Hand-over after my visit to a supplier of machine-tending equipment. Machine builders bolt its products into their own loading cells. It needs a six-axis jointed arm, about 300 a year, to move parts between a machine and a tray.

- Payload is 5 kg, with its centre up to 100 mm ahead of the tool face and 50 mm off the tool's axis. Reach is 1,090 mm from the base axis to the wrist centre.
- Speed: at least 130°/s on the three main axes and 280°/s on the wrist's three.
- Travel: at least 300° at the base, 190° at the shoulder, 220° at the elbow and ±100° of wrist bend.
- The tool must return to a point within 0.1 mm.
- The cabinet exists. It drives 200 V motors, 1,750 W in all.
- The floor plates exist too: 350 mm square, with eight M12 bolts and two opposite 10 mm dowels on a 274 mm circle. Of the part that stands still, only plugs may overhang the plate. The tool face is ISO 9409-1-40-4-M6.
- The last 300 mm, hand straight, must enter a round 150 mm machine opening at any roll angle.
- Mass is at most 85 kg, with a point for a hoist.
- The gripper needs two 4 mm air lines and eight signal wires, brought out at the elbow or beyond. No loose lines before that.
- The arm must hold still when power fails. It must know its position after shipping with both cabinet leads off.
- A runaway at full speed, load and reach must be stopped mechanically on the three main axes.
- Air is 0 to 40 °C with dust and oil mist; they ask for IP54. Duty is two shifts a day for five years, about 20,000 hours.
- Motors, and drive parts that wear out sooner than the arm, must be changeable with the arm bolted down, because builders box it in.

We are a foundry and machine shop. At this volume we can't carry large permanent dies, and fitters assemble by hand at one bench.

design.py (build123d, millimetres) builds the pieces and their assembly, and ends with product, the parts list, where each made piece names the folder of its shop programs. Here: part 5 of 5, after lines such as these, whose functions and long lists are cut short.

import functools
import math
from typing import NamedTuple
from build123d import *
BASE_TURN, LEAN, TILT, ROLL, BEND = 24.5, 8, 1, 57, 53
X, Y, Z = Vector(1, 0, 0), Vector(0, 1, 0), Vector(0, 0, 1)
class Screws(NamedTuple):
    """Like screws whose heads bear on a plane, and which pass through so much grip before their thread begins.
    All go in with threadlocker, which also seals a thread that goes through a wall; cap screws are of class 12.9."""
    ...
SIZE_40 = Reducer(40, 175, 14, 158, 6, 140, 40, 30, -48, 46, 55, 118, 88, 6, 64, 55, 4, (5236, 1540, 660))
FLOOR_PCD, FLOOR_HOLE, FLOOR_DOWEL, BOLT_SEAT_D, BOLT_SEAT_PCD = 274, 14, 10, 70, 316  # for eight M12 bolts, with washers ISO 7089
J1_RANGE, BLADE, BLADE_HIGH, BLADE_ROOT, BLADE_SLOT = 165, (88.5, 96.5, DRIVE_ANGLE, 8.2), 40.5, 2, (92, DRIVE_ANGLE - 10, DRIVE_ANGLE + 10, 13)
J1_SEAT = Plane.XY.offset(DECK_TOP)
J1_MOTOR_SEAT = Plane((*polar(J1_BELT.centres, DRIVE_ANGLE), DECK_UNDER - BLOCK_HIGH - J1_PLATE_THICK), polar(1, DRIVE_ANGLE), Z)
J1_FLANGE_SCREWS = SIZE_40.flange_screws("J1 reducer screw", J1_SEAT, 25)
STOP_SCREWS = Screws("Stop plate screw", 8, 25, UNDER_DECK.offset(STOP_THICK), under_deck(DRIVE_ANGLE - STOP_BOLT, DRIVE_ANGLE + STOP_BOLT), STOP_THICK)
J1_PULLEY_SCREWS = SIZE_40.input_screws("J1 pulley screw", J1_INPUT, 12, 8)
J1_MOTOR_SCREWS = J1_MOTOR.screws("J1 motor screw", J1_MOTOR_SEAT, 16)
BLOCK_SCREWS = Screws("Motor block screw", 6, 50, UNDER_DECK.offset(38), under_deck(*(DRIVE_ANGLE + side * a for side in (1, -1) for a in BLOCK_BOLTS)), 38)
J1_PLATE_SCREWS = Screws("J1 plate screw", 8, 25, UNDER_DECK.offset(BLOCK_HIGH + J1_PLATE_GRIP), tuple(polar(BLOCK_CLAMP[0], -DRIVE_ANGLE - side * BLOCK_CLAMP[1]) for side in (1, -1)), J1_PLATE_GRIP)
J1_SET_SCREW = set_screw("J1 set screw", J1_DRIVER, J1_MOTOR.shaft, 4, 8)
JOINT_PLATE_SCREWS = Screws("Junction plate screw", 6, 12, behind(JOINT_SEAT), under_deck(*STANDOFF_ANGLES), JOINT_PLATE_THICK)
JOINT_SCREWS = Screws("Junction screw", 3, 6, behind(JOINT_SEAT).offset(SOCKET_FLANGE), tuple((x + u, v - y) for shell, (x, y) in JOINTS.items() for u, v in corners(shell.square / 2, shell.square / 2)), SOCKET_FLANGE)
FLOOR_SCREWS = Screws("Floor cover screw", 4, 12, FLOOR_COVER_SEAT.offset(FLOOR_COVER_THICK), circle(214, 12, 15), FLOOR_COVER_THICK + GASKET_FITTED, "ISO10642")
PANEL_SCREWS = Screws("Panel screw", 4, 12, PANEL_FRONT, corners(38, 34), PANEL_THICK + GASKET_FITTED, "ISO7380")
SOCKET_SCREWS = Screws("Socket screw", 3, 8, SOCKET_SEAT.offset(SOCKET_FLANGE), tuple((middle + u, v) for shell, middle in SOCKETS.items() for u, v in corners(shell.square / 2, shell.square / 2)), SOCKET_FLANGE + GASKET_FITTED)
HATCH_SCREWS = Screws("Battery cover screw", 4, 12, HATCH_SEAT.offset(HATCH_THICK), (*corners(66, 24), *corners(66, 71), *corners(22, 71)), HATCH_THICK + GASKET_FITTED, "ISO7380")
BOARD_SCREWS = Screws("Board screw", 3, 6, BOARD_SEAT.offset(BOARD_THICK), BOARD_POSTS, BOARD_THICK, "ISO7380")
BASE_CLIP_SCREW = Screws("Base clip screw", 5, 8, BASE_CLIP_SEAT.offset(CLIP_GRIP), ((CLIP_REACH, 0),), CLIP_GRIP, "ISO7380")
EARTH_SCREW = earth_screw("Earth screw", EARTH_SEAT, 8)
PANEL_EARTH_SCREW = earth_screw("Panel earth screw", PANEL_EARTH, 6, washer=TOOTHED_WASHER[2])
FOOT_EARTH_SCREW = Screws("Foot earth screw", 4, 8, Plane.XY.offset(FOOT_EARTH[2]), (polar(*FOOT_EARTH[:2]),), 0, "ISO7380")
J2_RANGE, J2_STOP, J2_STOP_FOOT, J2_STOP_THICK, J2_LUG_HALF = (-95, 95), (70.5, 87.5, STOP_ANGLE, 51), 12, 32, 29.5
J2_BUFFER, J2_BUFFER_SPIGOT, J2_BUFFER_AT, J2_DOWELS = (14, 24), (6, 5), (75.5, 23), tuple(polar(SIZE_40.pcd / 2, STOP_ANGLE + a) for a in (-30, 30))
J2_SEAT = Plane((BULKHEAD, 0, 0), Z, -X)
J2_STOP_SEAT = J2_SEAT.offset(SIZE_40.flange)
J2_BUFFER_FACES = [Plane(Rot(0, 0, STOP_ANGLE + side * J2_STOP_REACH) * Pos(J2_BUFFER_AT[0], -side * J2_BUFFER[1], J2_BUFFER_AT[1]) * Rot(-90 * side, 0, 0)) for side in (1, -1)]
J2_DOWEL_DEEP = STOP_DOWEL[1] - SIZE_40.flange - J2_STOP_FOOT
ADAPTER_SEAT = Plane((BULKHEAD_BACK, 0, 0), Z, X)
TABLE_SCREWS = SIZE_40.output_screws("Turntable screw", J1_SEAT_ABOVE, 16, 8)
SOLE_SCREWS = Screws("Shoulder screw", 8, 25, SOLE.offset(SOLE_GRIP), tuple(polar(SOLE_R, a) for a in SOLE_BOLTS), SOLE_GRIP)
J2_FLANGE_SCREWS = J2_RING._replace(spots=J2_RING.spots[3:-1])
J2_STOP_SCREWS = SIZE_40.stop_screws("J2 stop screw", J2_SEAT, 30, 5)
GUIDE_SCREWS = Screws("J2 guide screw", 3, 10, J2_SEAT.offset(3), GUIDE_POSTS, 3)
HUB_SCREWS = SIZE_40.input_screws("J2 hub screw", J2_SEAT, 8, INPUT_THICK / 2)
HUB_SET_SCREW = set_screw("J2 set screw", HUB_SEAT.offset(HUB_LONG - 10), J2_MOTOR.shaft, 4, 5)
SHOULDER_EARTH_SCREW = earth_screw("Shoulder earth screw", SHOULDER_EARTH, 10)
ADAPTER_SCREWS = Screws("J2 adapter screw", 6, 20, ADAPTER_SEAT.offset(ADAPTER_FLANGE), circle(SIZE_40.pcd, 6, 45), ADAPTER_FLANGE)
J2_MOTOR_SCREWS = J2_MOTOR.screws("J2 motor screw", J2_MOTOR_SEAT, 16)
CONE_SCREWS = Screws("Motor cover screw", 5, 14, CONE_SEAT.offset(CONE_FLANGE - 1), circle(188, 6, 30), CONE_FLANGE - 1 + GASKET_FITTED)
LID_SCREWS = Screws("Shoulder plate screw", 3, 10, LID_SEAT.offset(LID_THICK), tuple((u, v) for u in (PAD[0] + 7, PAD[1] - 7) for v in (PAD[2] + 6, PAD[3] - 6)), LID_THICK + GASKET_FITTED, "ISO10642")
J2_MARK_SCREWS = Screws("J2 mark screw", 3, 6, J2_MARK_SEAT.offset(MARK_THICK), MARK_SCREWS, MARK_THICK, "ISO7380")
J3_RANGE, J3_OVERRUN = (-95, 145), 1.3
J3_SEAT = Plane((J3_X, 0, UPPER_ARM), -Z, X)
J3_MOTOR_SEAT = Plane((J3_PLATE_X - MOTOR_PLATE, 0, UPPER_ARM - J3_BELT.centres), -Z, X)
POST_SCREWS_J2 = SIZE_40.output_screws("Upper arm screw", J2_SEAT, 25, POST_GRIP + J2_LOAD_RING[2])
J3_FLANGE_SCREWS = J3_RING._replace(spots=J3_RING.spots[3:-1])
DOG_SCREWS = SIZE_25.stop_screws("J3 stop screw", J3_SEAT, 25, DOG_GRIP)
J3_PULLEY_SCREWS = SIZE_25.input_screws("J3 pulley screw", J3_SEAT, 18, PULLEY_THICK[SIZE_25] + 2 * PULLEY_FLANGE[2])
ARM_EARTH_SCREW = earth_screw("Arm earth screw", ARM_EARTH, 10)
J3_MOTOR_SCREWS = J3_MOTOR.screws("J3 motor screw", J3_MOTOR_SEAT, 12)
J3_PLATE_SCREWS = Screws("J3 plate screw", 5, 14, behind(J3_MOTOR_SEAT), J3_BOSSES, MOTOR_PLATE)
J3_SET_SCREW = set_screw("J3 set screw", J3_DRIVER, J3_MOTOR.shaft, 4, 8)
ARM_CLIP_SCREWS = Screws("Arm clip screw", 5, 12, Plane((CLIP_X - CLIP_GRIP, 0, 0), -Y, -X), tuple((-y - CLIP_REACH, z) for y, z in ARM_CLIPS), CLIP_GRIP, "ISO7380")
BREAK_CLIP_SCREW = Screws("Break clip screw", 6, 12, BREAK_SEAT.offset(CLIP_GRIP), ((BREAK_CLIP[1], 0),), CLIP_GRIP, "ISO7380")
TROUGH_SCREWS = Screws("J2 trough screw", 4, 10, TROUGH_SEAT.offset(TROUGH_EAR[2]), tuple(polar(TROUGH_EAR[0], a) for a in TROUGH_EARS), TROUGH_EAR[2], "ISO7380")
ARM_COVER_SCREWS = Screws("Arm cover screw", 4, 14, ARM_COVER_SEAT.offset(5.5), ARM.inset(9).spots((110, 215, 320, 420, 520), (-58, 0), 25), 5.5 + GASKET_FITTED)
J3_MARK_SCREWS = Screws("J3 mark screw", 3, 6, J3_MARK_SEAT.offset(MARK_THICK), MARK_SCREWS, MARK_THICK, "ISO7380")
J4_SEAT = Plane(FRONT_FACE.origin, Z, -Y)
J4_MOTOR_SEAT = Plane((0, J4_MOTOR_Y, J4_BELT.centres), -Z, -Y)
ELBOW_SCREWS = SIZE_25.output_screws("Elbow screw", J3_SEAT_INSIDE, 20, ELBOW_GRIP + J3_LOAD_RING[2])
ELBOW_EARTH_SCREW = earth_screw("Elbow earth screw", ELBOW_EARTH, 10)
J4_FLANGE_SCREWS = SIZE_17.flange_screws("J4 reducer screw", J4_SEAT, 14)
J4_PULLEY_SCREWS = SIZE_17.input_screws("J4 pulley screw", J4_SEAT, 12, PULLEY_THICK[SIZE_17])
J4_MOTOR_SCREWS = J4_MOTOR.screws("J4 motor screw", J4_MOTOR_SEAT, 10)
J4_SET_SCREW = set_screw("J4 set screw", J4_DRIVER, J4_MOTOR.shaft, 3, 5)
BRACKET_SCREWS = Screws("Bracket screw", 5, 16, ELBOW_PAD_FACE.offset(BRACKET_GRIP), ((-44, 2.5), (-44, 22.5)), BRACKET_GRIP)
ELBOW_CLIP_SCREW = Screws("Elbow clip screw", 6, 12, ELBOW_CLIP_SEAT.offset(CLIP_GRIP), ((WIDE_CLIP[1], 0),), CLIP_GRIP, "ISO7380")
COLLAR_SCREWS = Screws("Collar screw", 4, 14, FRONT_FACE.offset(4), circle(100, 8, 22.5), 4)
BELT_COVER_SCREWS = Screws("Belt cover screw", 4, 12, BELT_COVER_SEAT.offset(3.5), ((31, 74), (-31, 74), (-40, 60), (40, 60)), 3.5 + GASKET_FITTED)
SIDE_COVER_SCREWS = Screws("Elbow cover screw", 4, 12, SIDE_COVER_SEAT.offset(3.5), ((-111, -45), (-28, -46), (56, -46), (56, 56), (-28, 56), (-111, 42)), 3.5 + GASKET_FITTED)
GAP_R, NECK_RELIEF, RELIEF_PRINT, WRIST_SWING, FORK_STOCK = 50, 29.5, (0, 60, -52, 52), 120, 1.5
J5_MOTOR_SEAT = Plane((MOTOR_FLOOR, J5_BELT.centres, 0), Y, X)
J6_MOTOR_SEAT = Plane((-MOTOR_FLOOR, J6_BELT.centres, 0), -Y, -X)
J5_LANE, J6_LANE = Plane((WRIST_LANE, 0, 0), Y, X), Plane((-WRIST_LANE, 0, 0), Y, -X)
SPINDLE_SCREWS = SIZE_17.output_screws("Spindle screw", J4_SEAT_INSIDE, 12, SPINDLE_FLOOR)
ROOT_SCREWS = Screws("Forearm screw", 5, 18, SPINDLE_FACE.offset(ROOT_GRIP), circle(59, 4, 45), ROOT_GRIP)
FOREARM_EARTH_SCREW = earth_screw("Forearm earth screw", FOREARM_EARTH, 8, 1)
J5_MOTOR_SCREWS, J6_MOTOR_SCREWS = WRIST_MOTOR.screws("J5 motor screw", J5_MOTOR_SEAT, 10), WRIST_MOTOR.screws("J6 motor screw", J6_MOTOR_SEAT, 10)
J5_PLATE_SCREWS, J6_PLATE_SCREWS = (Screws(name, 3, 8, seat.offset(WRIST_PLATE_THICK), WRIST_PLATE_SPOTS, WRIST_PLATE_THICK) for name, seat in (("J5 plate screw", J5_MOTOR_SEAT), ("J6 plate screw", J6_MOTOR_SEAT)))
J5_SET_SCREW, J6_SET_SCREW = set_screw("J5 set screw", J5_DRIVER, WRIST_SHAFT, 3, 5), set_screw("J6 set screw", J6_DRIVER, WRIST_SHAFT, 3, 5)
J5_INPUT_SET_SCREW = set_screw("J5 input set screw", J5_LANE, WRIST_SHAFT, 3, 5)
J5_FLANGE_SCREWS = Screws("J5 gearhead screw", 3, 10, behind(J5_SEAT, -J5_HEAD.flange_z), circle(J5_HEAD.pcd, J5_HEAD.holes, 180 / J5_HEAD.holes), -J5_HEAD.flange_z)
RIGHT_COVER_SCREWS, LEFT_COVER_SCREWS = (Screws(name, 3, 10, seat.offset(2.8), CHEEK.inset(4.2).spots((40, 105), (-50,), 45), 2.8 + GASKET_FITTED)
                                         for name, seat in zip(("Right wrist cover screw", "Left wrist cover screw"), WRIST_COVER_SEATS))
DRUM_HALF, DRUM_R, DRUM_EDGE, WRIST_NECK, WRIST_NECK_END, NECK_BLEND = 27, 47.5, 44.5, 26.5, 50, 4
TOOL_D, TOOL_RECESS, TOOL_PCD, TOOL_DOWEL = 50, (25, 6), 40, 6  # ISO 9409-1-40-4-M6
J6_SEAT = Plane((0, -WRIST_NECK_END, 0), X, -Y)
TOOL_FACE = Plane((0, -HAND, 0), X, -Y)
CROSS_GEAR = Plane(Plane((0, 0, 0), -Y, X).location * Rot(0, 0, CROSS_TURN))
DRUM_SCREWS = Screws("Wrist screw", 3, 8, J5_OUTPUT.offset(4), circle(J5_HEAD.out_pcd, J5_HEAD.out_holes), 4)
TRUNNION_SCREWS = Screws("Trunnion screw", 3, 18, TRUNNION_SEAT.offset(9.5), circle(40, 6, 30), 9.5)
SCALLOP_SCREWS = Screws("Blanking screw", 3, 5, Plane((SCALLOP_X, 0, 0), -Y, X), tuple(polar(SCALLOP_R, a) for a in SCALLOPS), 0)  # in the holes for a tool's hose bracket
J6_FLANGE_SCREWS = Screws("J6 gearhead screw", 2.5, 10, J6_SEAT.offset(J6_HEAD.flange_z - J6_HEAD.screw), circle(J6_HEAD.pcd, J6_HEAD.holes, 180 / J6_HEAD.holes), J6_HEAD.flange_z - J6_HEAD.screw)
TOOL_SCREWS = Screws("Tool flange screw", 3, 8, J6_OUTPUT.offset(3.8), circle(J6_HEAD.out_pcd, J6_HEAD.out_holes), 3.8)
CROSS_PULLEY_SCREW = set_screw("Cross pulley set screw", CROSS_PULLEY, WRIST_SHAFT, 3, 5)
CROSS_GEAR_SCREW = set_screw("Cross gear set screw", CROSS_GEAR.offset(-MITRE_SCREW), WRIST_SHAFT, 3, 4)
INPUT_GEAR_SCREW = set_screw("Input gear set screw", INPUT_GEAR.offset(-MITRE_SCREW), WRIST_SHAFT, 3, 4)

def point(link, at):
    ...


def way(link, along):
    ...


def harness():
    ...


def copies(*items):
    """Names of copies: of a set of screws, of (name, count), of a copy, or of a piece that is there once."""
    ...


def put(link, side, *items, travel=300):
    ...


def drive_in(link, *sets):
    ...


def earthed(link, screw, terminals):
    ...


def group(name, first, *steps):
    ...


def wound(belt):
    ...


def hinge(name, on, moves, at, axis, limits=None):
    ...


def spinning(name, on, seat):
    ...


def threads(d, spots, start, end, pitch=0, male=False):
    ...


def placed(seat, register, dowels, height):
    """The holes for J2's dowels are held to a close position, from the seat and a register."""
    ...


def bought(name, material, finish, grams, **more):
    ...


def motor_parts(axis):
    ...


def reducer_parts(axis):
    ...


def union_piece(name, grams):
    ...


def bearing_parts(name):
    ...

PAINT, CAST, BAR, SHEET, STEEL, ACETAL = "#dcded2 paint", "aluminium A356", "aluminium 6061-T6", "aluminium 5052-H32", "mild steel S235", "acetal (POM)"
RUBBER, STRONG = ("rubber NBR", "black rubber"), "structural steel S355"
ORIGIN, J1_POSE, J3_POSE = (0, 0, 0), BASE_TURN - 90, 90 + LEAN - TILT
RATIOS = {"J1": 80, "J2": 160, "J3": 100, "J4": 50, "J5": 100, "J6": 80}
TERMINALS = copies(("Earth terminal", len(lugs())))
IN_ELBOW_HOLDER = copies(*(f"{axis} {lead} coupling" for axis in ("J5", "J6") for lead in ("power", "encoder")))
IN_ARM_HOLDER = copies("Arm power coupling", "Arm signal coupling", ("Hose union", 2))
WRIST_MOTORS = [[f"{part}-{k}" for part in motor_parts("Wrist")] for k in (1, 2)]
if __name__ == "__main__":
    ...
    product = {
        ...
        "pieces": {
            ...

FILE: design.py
            "Hand socket": union_piece("panel feed-through connector M8, 8 contacts, 30 V 1.5 A, with sealing ring and the lead's plug", 8),
            **{name: bought("rubber blanking plug for a hole of 9", *RUBBER, 0.6) for name in ("Key hole plug", "Sight plug")},
            "Oval plug": bought("oval blind grommet 20 x 8", "rubber NBR", "black rubber", 2),
            "Screw plug": bought("screw plug DIN908 M8x1, steel, hexagon socket 4", STEEL, "dark grey steel", 5.1, threads=threads(8, [(0, 0)], -1.5, -8, 1, True)),
            "Harness clip": bought("nylon P-clip 25.4 mm, 12 wide, M5, black", "pa6", "black plastic", 2.3),
            "Holder clip": bought("nylon P-clip 38.1 mm, 12 wide, M6, black", "pa6", "black plastic", 3.2),
            "Break clip": bought("nylon P-clip 44.5 mm, 12 wide, M6, black", "pa6", "black plastic", 3.7),
            "Toothed washer": bought("toothed lock washer DIN 6797 A 4.3, 8 outside, 0.5 thick, zinc plated", "spring steel", "zinc steel", 0.14),
            "Earth terminal": bought("crimp ring terminal M4, uninsulated, 1.5-2.5 mm2", "copper, tinned", "tin", 0.9),
            **{screws.name: {"bought": f"{screws.standard} M{screws.d}x{screws.length}", "finish": "blackened steel"} for screws in list(globals().values()) if isinstance(screws, Screws)},
            "Foot earth screw": {"bought": "ISO7380 M4x8", "finish": "zinc steel"},
        },
        "bodies": {
            "base": copies("Base"),
            "J1 input": copies("J1 reducer input", "J1 pulley", J1_PULLEY_SCREWS),
            "J1 motor": copies("J1 rotor", "J1 motor pulley", J1_SET_SCREW),
            "shoulder": copies("Shoulder", "J1 reducer output", "Turntable", "J1 tube", "Shoulder dowel", "Shoulder plate", "Shoulder gasket", "Motor cover", "Motor gasket", "Zero mark-1", "Screw plug-1",
                               "Sealing ring-1", "J2 sleeve", "J2 loop guide", "J2 stop", ("J2 buffer", 2), ("J2 stop dowel", 2), *TERMINALS[4:6], SHOULDER_EARTH_SCREW, J2_STOP_SCREWS, GUIDE_SCREWS,
                               "J2 reducer housing", "J2 adapter", "O-ring", *motor_parts("J2")[:3], TABLE_SCREWS, SOLE_SCREWS, J2_FLANGE_SCREWS, ADAPTER_SCREWS, J2_MOTOR_SCREWS,
                               CONE_SCREWS, LID_SCREWS, J2_MARK_SCREWS),
            "J2 input": copies("J2 reducer input", "J2 input ring", "J2 coupling disc", "J2 hub", "J2 rotor", HUB_SCREWS, HUB_SET_SCREW),
            "upper arm": copies("Upper arm", "J2 reducer output", "Arm gasket", "Arm cover", "Zero mark-2", "Harness clip-2", "Harness clip-3", "J3 reducer housing", "J3 belt", "J3 motor plate",
                                "J2 seal", "J2 load ring", "J2 loop trough", "J3 stop", *TERMINALS[6:8], ARM_EARTH_SCREW, DOG_SCREWS, TROUGH_SCREWS,
                                "Break clip", "Break holder", *IN_ARM_HOLDER, BREAK_CLIP_SCREW,
                                *motor_parts("J3")[:3], POST_SCREWS_J2, J3_FLANGE_SCREWS, J3_MOTOR_SCREWS, J3_PLATE_SCREWS, ARM_CLIP_SCREWS, ARM_COVER_SCREWS, J3_MARK_SCREWS),
            "J3 input": copies("J3 reducer input", "J3 pulley", ("J3 pulley flange", 2), J3_PULLEY_SCREWS),
            "J3 motor": copies("J3 rotor", "J3 motor pulley", J3_SET_SCREW),
            "elbow": copies("Elbow", "J3 reducer output", "J3 tube", "Elbow gasket", "Elbow cover", "Belt cover", "Collar", "J4 reducer housing", "J4 belt", "J4 bracket", *motor_parts("J4")[:3],
                            *bearing_parts("Nose bearing")[:2], "Nose seal", "Holder clip", "Coupling holder", *IN_ELBOW_HOLDER, ELBOW_CLIP_SCREW,
                            "Belt gasket", "J3 load ring", ("J3 buffer", 2), "Air union-3", "Air union-4", "Hand socket", *TERMINALS[8:10], ELBOW_EARTH_SCREW,
                            ELBOW_SCREWS, J4_FLANGE_SCREWS, J4_MOTOR_SCREWS, ("Bracket washer", 2), BRACKET_SCREWS, COLLAR_SCREWS, BELT_COVER_SCREWS, SIDE_COVER_SCREWS),
            "J4 input": copies("J4 reducer input", "J4 pulley", J4_PULLEY_SCREWS),
            "J4 motor": copies("J4 rotor", "Small pulley-1", J4_SET_SCREW),

            "forearm": copies("Forearm", "J4 reducer output", "Spindle", "J4 tube", "Forearm dowel", "Nose bearing inner ring", "Retaining ring", "Harness bush", ("Wrist gasket", 2), ("Wrist cover", 2), ("Wrist motor plate", 2),
                              *WRIST_MOTORS[0][:3], *WRIST_MOTORS[1][:3], "J5 belt", "J6 belt", "J5 reducer housing", *bearing_parts("Wrist bearing")[:2], SPINDLE_SCREWS, ROOT_SCREWS,
                              J5_MOTOR_SCREWS, J6_MOTOR_SCREWS, J5_PLATE_SCREWS, J6_PLATE_SCREWS, J5_FLANGE_SCREWS, RIGHT_COVER_SCREWS, LEFT_COVER_SCREWS,
                              ("Key hole plug", 4), TERMINALS[10], FOREARM_EARTH_SCREW),
            "J5 input": copies("J5 reducer input", "Small pulley-4", J5_INPUT_SET_SCREW),
            "J5 motor": copies("Wrist rotor-1", "Small pulley-2", J5_SET_SCREW),
            "J6 motor": copies("Wrist rotor-2", "Small pulley-3", J6_SET_SCREW),
            "wrist": copies("Wrist", "J5 reducer output", "Trunnion", "Wrist bearing inner ring", ("Cross bearing outer ring", 2), "Bearing spacer", "Clamp ring", "J6 reducer housing",
                            "Cross shaft seal", "Trunnion O-ring", "J5 O-ring", "J6 O-ring", "Sealing ring-2", "Sealing ring-3",
                            ("Wrist dowel", 2), "Screw plug-2", "Screw plug-3", DRUM_SCREWS, TRUNNION_SCREWS, SCALLOP_SCREWS, J6_FLANGE_SCREWS),
            "cross shaft": copies("Cross shaft", ("Cross bearing inner ring", 2), "Mitre gear-1", "Small pulley-5", CROSS_PULLEY_SCREW, CROSS_GEAR_SCREW),
            "J6 input": copies("J6 reducer input", "Gear spacer", "Mitre gear-2", INPUT_GEAR_SCREW),
            "hand": copies("Tool flange", "J6 reducer output", ("Tool flange dowel", 2), TOOL_SCREWS),
        },
        "joins": [[*copies(a, b), "press"] for a, b in (
            ("J1 tube", "Turntable"), ("Harness bush", "Spindle"), ("Shoulder dowel", "Turntable"), ("Forearm dowel", "Spindle"),
            ("J1 seal", "Base"), ("J2 seal", "Upper arm"), *((dowel, "Wrist") for dowel in copies(("Wrist dowel", 2))), *((plug, "Forearm") for plug in copies(("Key hole plug", 4))),
            *((dowel, "Shoulder") for dowel in copies(("J2 stop dowel", 2))), *((slug, "J2 stop") for slug in copies(("J2 buffer", 2))), ("Cross shaft seal", "Bearing spacer"),
            *((part, "Coupling holder") for part in IN_ELBOW_HOLDER), *((part, "Break holder") for part in IN_ARM_HOLDER),
            ("Sight plug", "Base"), ("Oval plug-1", "Base"), ("Oval plug-2", "Base"), ("Nose seal", "Collar"), ("Nose bearing outer ring", "Collar"), ("Nose bearing inner ring", "Spindle"),
            ("Wrist bearing outer ring", "Forearm"), ("Wrist bearing inner ring", "Trunnion"), ("Cross bearing outer ring-1", "Trunnion"), ("Cross bearing outer ring-2", "Trunnion"),
            ("Cross bearing inner ring-1", "Cross shaft"), ("Cross bearing inner ring-2", "Cross shaft"), *((dowel, "Tool flange") for dowel in copies(("Tool flange dowel", 2))))]
        + [[*copies(a, b), "snap"] for a, b in (("Retaining ring", "Spindle"), ("J3 tube", "Elbow"), ("J4 tube", "Spindle"))]
        + [[*copies(a, b), "glue"] for a, b in (("J2 sleeve", "Shoulder"), ("Bearing spacer", "Trunnion"), ("J3 buffer-1", "Elbow"), ("J3 buffer-2", "Elbow"))]
        + [["Holder clip-1", "Coupling holder-1", "clamp"], ["Break clip-1", "Break holder-1", "clamp"]],
        # J1, J2 and J3 have stops that give, just past their ranges; the wrist's axes are limited by the controller.
        # J2's forward stop acts well before 120 degrees, where the elbow would ground.
        "joints": [
            hinge("J1", "base", "shoulder", J1_SEAT.origin, Z, [-J1_RANGE - J1_POSE, J1_RANGE - J1_POSE]),
            hinge("J2", "shoulder", "upper arm", J2_SEAT.origin, X, [end + LEAN for end in J2_RANGE]),
            hinge("J3", "upper arm", "elbow", J3_SEAT.origin, X, [end - J3_POSE for end in J3_RANGE]),
            hinge("J4", "elbow", "forearm", J4_SEAT.origin, -Y, [-180 - ROLL, 180 - ROLL]),
            hinge("J5", "forearm", "wrist", ORIGIN, X, [-WRIST_SWING - BEND, WRIST_SWING - BEND]),
            hinge("J6", "wrist", "hand", J6_SEAT.origin, -Y, [-360, 360]),
            spinning("J1 input", "base", J1_SEAT), spinning("J1 motor", "base", J1_MOTOR_SEAT), spinning("J2 input", "shoulder", ADAPTER_SEAT),
            spinning("J3 input", "upper arm", J3_SEAT), spinning("J3 motor", "upper arm", J3_MOTOR_SEAT), spinning("J4 input", "elbow", J4_SEAT), spinning("J4 motor", "elbow", J4_MOTOR_SEAT),
            spinning("J5 input", "forearm", J5_LANE), spinning("J5 motor", "forearm", J5_MOTOR_SEAT),
            spinning("J6 input", "wrist", J6_SEAT), spinning("cross shaft", "wrist", CROSS_GEAR.offset(-DRUM_HALF)), spinning("J6 motor", "forearm", J6_MOTOR_SEAT),
        ],
        # J5's own swing also turns the mitre pair, and the controller makes up for it at the J6 motor; the couples leave that share out
        "couples": [
            *({"follows": f"{axis} input", "drive": axis, "ratio": -ratio, "between": copies(f"{axis} reducer input", f"{axis} reducer output"), "unit": True} for axis, ratio in RATIOS.items()),
            {"follows": "cross shaft", "drive": "J6 input", "ratio": 1, "between": ["Mitre gear-1", "Mitre gear-2"]},
            *({"follows": f"{axis} motor", "drive": drive, "between": copies(small, large), "belt": f"{axis} belt-1"} for axis, drive, small, large in (
                ("J1", "J1 input", "J1 motor pulley", "J1 pulley"), ("J3", "J3 input", "J3 motor pulley", "J3 pulley"), ("J4", "J4 input", "Small pulley-1", "J4 pulley"),
                ("J5", "J5 input", "Small pulley-2", "Small pulley-4"), ("J6", "cross shaft", "Small pulley-3", "Small pulley-5"))),
        ],
        # Motor torque x ratio x efficiency, or the reducer's rating where that is lower; speeds at 4000 to 5400 rpm.
        "drives": [
            {"joint": "J1", "by": ["J1 stator-1", "J1 rotor-1"], "rated": 100, "peak": 300, "speed": 200, "brake": True},
            {"joint": "J2", "by": ["J2 stator-1", "J2 rotor-1"], "rated": 229, "peak": 550, "speed": 150, "brake": True},
            {"joint": "J3", "by": ["J3 stator-1", "J3 rotor-1"], "rated": 67, "peak": 157, "speed": 225, "brake": True},
            {"joint": "J4", "by": ["J4 stator-1", "J4 rotor-1"], "rated": 16, "peak": 34, "speed": 340, "brake": True},
            {"joint": "J5", "by": ["Wrist stator-1", "Wrist rotor-1"], "rated": 11.1, "peak": 33, "speed": 320, "brake": True},
            {"joint": "J6", "by": ["Wrist stator-2", "Wrist rotor-2"], "rated": 5.4, "peak": 19, "speed": 400, "brake": True, "with": "J5"},
        ],
        "tools": [{"on": "Tool flange-1", "at": list(point("hand", TOOL_FACE.origin)), "payload_kg": 5}],
        # The drives, the supplies and the two-channel stop circuit stand in the cabinet; the drives guard the motors against overload, and the stop button opens their contactor and drops the brakes.
        # Rails: 200 V three-phase from six servo drives, 24 V 3 A for the brakes, 5 V 0.6 A for the encoders, 3.6 V 0.3 mA from the battery board for their turn counts.
        # The power socket takes one black lead to each motor's front plug, with three phases, an earth core and the brake's pair (0.4 A).
        #   J1 and J3 (8.5 A peak) and J2 (13 A): 7 across, 0.75 mm2, on the nine 13 A contacts; their earth cores are on three of the 23 A contacts.
        #   J4 (2.7 A), J5 and J6 (1.8 A): 4 across, 0.25 mm2. With all six brakes they take 24 of the 5 A contacts.
        #   The fourth 23 A contact takes the yellow earth, 2.5 mm2, which goes on from screw to screw: connector panel, base, shoulder, upper arm, elbow, forearm.
        # The other socket takes the signals: one grey lead to each encoder (supply, data and screen: 30 contacts), and one to the hand socket on the elbow (8 contacts).
        # Six red pairs run from the fused battery board to the encoders, in the grey leads' sleeves and past neither outer socket, so that the turn counts last with both plugs off.
        # Two blue hoses take air for a gripper from the connector panel to the elbow.
        # Each lead of J5 and J6 parts at a coupling of its own in the elbow, which mates with no other; no shell holds both power and signals.
        # The leads are loose, finely stranded cores in slippery sleeves, drawn in one by one before they are pinned into the connectors.
        # To change J1's or J3's belt, the harness is unplugged under the deck or between the arm's clips, its hoses at their unions and its earth at the next screw, and the belt is passed over the ends.
        #   Each encoder's own capacitor keeps its turn count for an hour meanwhile.
        # Wraps of foam tape grip the bundle in the clips, in the bulkhead's slot and at the trough's end, and ties hold each earth lead to it near its terminals; they are left out
        "cables": harness(),
        "order": [
            {"put": ["Base-1"]},
            put("base", Z, *reducer_parts("J1")), put("base", -Z, "J1 pulley", "Stop plate", "Left motor block", "Right motor block", ("Standoff", 2)),
            *drive_in("base", J1_FLANGE_SCREWS, STOP_SCREWS, J1_PULLEY_SCREWS, BLOCK_SCREWS, FOOT_EARTH_SCREW), *earthed("base", EARTH_SCREW, TERMINALS[2:4]),
            group("J1 drive", motor_parts("J1"), put("base", Z, "J1 motor plate"), put("base", Z, "J1 motor pulley"), *drive_in("base", J1_MOTOR_SCREWS, J1_SET_SCREW)),
            put("base", -Z, "@J1 drive"), wound("J1 belt"), put("base", -Z, ("J1 plate washer", 2)), *drive_in("base", J1_PLATE_SCREWS),
            group("junction", ["Junction plate"], put("base", -Z, "Power junction socket", "Signal junction socket"), *drive_in("base", JOINT_SCREWS)),
            put("base", -Z, "@junction"), *drive_in("base", JOINT_PLATE_SCREWS), put("base", -Z, "Power junction plug", "Signal junction plug"),
            group("turntable", ["Turntable"], put("shoulder", Z, "J1 tube", "Shoulder dowel")),
            put("shoulder", Z, "@turntable"), *drive_in("shoulder", TABLE_SCREWS), put("base", Z, "J1 seal"),
            put("shoulder", Z, "Shoulder"), *drive_in("shoulder", SOLE_SCREWS),
            put("shoulder", -X, ("J2 stop dowel", 2)), put("shoulder", -X, *reducer_parts("J2")), put("shoulder", -X, "J2 stop"), put("shoulder", X, "J2 input ring"),
            *drive_in("shoulder", J2_FLANGE_SCREWS, J2_STOP_SCREWS, HUB_SCREWS),
            *(put("shoulder", (J2_STOP_SEAT.location * face.location).z_axis.direction, slug, travel=6) for face, slug in zip(J2_BUFFER_FACES, copies(("J2 buffer", 2)))),
            put("shoulder", -X, "J2 loop guide"), *drive_in("shoulder", GUIDE_SCREWS),
            put("shoulder", -X, "J2 sleeve"), put("shoulder", X, "O-ring"), put("shoulder", X, "J2 adapter"), *drive_in("shoulder", ADAPTER_SCREWS), *earthed("shoulder", SHOULDER_EARTH_SCREW, TERMINALS[4:6]),
            group("J2 drive", motor_parts("J2"), put("shoulder", -X, "J2 hub"), *drive_in("shoulder", HUB_SET_SCREW), put("shoulder", -X, "J2 coupling disc")),
            put("shoulder", X, "@J2 drive"), *drive_in("shoulder", J2_MOTOR_SCREWS),
            put("shoulder", -Y, "Sealing ring-1"), put("shoulder", -Y, "Screw plug-1", "Zero mark-1"), *drive_in("shoulder", J2_MARK_SCREWS),
            group("upper arm", ["Upper arm"], put("upper arm", X, "J2 loop trough"), *drive_in("upper arm", TROUGH_SCREWS), put("upper arm", X, "J2 seal")),
            put("upper arm", -X, "@upper arm"), put("upper arm", -X, "J2 load ring"), *drive_in("upper arm", POST_SCREWS_J2), *earthed("upper arm", ARM_EARTH_SCREW, TERMINALS[6:8]),
            put("upper arm", X, *reducer_parts("J3")), put("upper arm", X, "J3 stop"), *(put("upper arm", -X, name) for name in ("J3 pulley flange-1", "J3 pulley", "J3 pulley flange-2")),
            put("upper arm", -Y, "Zero mark-2"), *drive_in("upper arm", J3_FLANGE_SCREWS, DOG_SCREWS, J3_PULLEY_SCREWS, J3_MARK_SCREWS),
            group("J3 drive", motor_parts("J3"), put("upper arm", X, "J3 motor plate"), put("upper arm", X, "J3 motor pulley"), *drive_in("upper arm", J3_MOTOR_SCREWS, J3_SET_SCREW)),
            put("upper arm", -X, "@J3 drive"), wound("J3 belt"), *drive_in("upper arm", J3_PLATE_SCREWS),
            group("elbow", ["Elbow"], put("elbow", -X, ("J3 buffer", 2))),
            put("elbow", X, "@elbow"), put("elbow", X, "J3 load ring"), *drive_in("elbow", ELBOW_SCREWS), put("elbow", X, "J3 tube"), *earthed("elbow", ELBOW_EARTH_SCREW, TERMINALS[8:10]),
            group("J4 reducer", reducer_parts("J4"), put("elbow", Y, "J4 pulley"), *drive_in("elbow", J4_PULLEY_SCREWS)),
            put("elbow", -Y, "@J4 reducer"), *drive_in("elbow", J4_FLANGE_SCREWS),
            group("J4 drive", motor_parts("J4"), put("elbow", -Y, "J4 bracket"), put("elbow", -Y, "Small pulley-1"), *drive_in("elbow", J4_MOTOR_SCREWS, J4_SET_SCREW)),
            {"put": ["@J4 drive"], "path": [list(way("elbow", move)) for move in (X * 10, Y * 50, Z * -33, X * 200)]}, wound("J4 belt"),
            put("elbow", X, ("Bracket washer", 2)), *drive_in("elbow", BRACKET_SCREWS),
            put("elbow", -Y, "Collar", "Belt gasket"), put("elbow", -Y, "Belt cover"), *drive_in("elbow", COLLAR_SCREWS, BELT_COVER_SCREWS),
            group("spindle", ["Spindle"], put("forearm", -Y, "J4 tube", "Forearm dowel"), put("forearm", Y, "Nose seal"), put("forearm", Y, *bearing_parts("Nose bearing")), put("forearm", Y, "Retaining ring")),
            put("forearm", -Y, "@spindle"), *drive_in("forearm", SPINDLE_SCREWS), put("forearm", -Y, "Harness bush"),
            put("forearm", -Y, "Forearm"), *drive_in("forearm", ROOT_SCREWS), put("forearm", -Y, ("Key hole plug", 4)), *earthed("forearm", FOREARM_EARTH_SCREW, TERMINALS[10:]),
            group("J5 drive", WRIST_MOTORS[0], put("forearm", X, "Wrist motor plate-1"), put("forearm", X, "Small pulley-2"), *drive_in("forearm", J5_MOTOR_SCREWS, J5_SET_SCREW)),
            group("J6 drive", WRIST_MOTORS[1], put("forearm", -X, "Wrist motor plate-2"), put("forearm", -X, "Small pulley-3"), *drive_in("forearm", J6_MOTOR_SCREWS, J6_SET_SCREW)),
            put("forearm", X, "@J5 drive"), put("forearm", -X, "@J6 drive"),
            group("wrist", ["Wrist"], put("wrist", X, ("Wrist dowel", 2)), *drive_in("wrist", SCALLOP_SCREWS), put("wrist", -Z, "Sealing ring-2", "Sealing ring-3"),
                  put("wrist", -Z, "Screw plug-2", "Screw plug-3"), put("wrist", X, "J5 O-ring"), put("wrist", -Y, "J6 O-ring")),
            put("forearm", -Y, "@wrist"),
            group("J5 gearhead", reducer_parts("J5"), put("forearm", X, "Small pulley-4"), *drive_in("forearm", J5_INPUT_SET_SCREW)),
            put("forearm", X, "@J5 gearhead"), *drive_in("forearm", J5_FLANGE_SCREWS), *drive_in("wrist", DRUM_SCREWS),
            group("spacer", ["Bearing spacer"], put("wrist", X, "Cross shaft seal")),
            group("cross shaft", ["Cross shaft"], put("wrist", X, "Cross bearing outer ring-2", "Cross bearing inner ring-2")),
            group("trunnion", ["Trunnion"], put("wrist", X, *bearing_parts("Wrist bearing")), put("wrist", X, "Cross bearing outer ring-1", "Cross bearing inner ring-1"), put("wrist", X, "@spacer"),
                  put("wrist", X, "Clamp ring"), put("wrist", X, "Trunnion O-ring"), put("wrist", X, "@cross shaft"), put("wrist", X, "Mitre gear-1"), put("wrist", -X, "Small pulley-5"),
                  *drive_in("wrist", CROSS_GEAR_SCREW, CROSS_PULLEY_SCREW)),
            put("wrist", -X, "@trunnion"), *drive_in("wrist", TRUNNION_SCREWS),
            group("J6 gearhead", reducer_parts("J6"), put("wrist", Y, "Gear spacer"), put("wrist", Y, "Mitre gear-2"), *drive_in("wrist", INPUT_GEAR_SCREW)),
            put("wrist", -Y, "@J6 gearhead"), *drive_in("wrist", J6_FLANGE_SCREWS),
            group("tool flange", ["Tool flange"], put("hand", Y, ("Tool flange dowel", 2))),
            put("hand", -Y, "@tool flange"), *drive_in("hand", TOOL_SCREWS),
            wound("J5 belt"), wound("J6 belt"), *drive_in("forearm", J5_PLATE_SCREWS, J6_PLATE_SCREWS),
            put("upper arm", -X, "Harness clip-2", "Harness clip-3"), *drive_in("upper arm", ARM_CLIP_SCREWS),
            group("arm couplings", ["Break holder"], put("upper arm", Z, *IN_ARM_HOLDER), put("upper arm", Z, "Break clip")),
            put("upper arm", -X, "@arm couplings"), *drive_in("upper arm", BREAK_CLIP_SCREW),
            group("elbow couplings", ["Coupling holder"], put("elbow", Z, *IN_ELBOW_HOLDER), put("elbow", Z, "Holder clip")),
            put("elbow", X, "@elbow couplings"), *drive_in("elbow", ELBOW_CLIP_SCREW),
            put("forearm", X, "Wrist gasket-1"), put("forearm", X, "Wrist cover-1"), put("forearm", -X, "Wrist gasket-2"), put("forearm", -X, "Wrist cover-2"),
            *drive_in("forearm", RIGHT_COVER_SCREWS, LEFT_COVER_SCREWS),
            put("elbow", X, "Elbow gasket"), put("elbow", X, "Elbow cover"), put("elbow", X, "Air union-3", "Air union-4", "Hand socket"), *drive_in("elbow", SIDE_COVER_SCREWS),
            put("upper arm", -X, "Arm gasket"), put("upper arm", -X, "Arm cover"), *drive_in("upper arm", ARM_COVER_SCREWS),
            put("shoulder", X, "Motor gasket"), put("shoulder", X, "Motor cover"), put("shoulder", Z, "Shoulder gasket"), put("shoulder", Z, "Shoulder plate"), *drive_in("shoulder", CONE_SCREWS, LID_SCREWS),
            group("floor cover", ["Floor cover"], put("base", Z, "Harness clip-1"), *drive_in("base", BASE_CLIP_SCREW)),
            put("base", -Z, "Floor gasket"), put("base", -Z, "@floor cover"), *drive_in("base", FLOOR_SCREWS),
            group("battery", ["Battery cover"], put("base", -Y, "Battery board"), *drive_in("base", BOARD_SCREWS)),
            put("base", Y, "Battery gasket"), put("base", Y, "@battery"), *drive_in("base", HATCH_SCREWS),
            group("panel", ["Connector panel"], put("base", -X, ("Air union", 2), "Power socket gasket", "Socket gasket"), put("base", -X, "Power socket", "Socket"), *drive_in("base", SOCKET_SCREWS),
                  *earthed("base", PANEL_EARTH_SCREW, ["Toothed washer", *TERMINALS[:2]])),
            put("base", -X, "Panel gasket"), put("base", -X, "@panel"), *drive_in("base", PANEL_SCREWS), put("base", -X, "Power plug", "Plug"),
            put("base", -Y, ("Oval plug", 2)), put("base", Y, "Sight plug"),
        ],
        "show": [
            {"move": {"J1": -40, "J2": 45, "J3": -5, "J4": -ROLL, "J5": -5}, "seconds": 1.3},
            {"move": {"J2": 62, "J3": -8, "J5": -19, "J6": 90}, "seconds": 0.7},
            {"move": {"J1": 60, "J2": 5, "J3": -35, "J4": -150, "J5": -20, "J6": -90}, "seconds": 1.2},
            {"move": {"J1": 140, "J2": 55, "J3": 5, "J4": -ROLL, "J5": -25, "J6": -270}, "seconds": 1.3},
            {"move": {"J1": 0, "J2": 0, "J3": 0, "J4": 0, "J5": 0, "J6": 0}, "seconds": 1.6},
        ],
        "tolerances": {
            "Shoulder": placed(J2_SEAT, (SIZE_40.body / 2, 0), J2_DOWELS, -J2_DOWEL_DEEP / 2),
            "J2 stop": placed(Plane.XY, J2_DOWELS[0], J2_DOWELS, J2_STOP_FOOT / 2),
        },
        "stands": False,
        "mounted": ["Base-1"],
        "spec": {"grams": 73500, "volts": 200, "watts": 1750, "mates": [["Base-1", f"PCD {FLOOR_PCD}"], ["Tool flange-1", f"PCD {TOOL_PCD}"]]},
    }
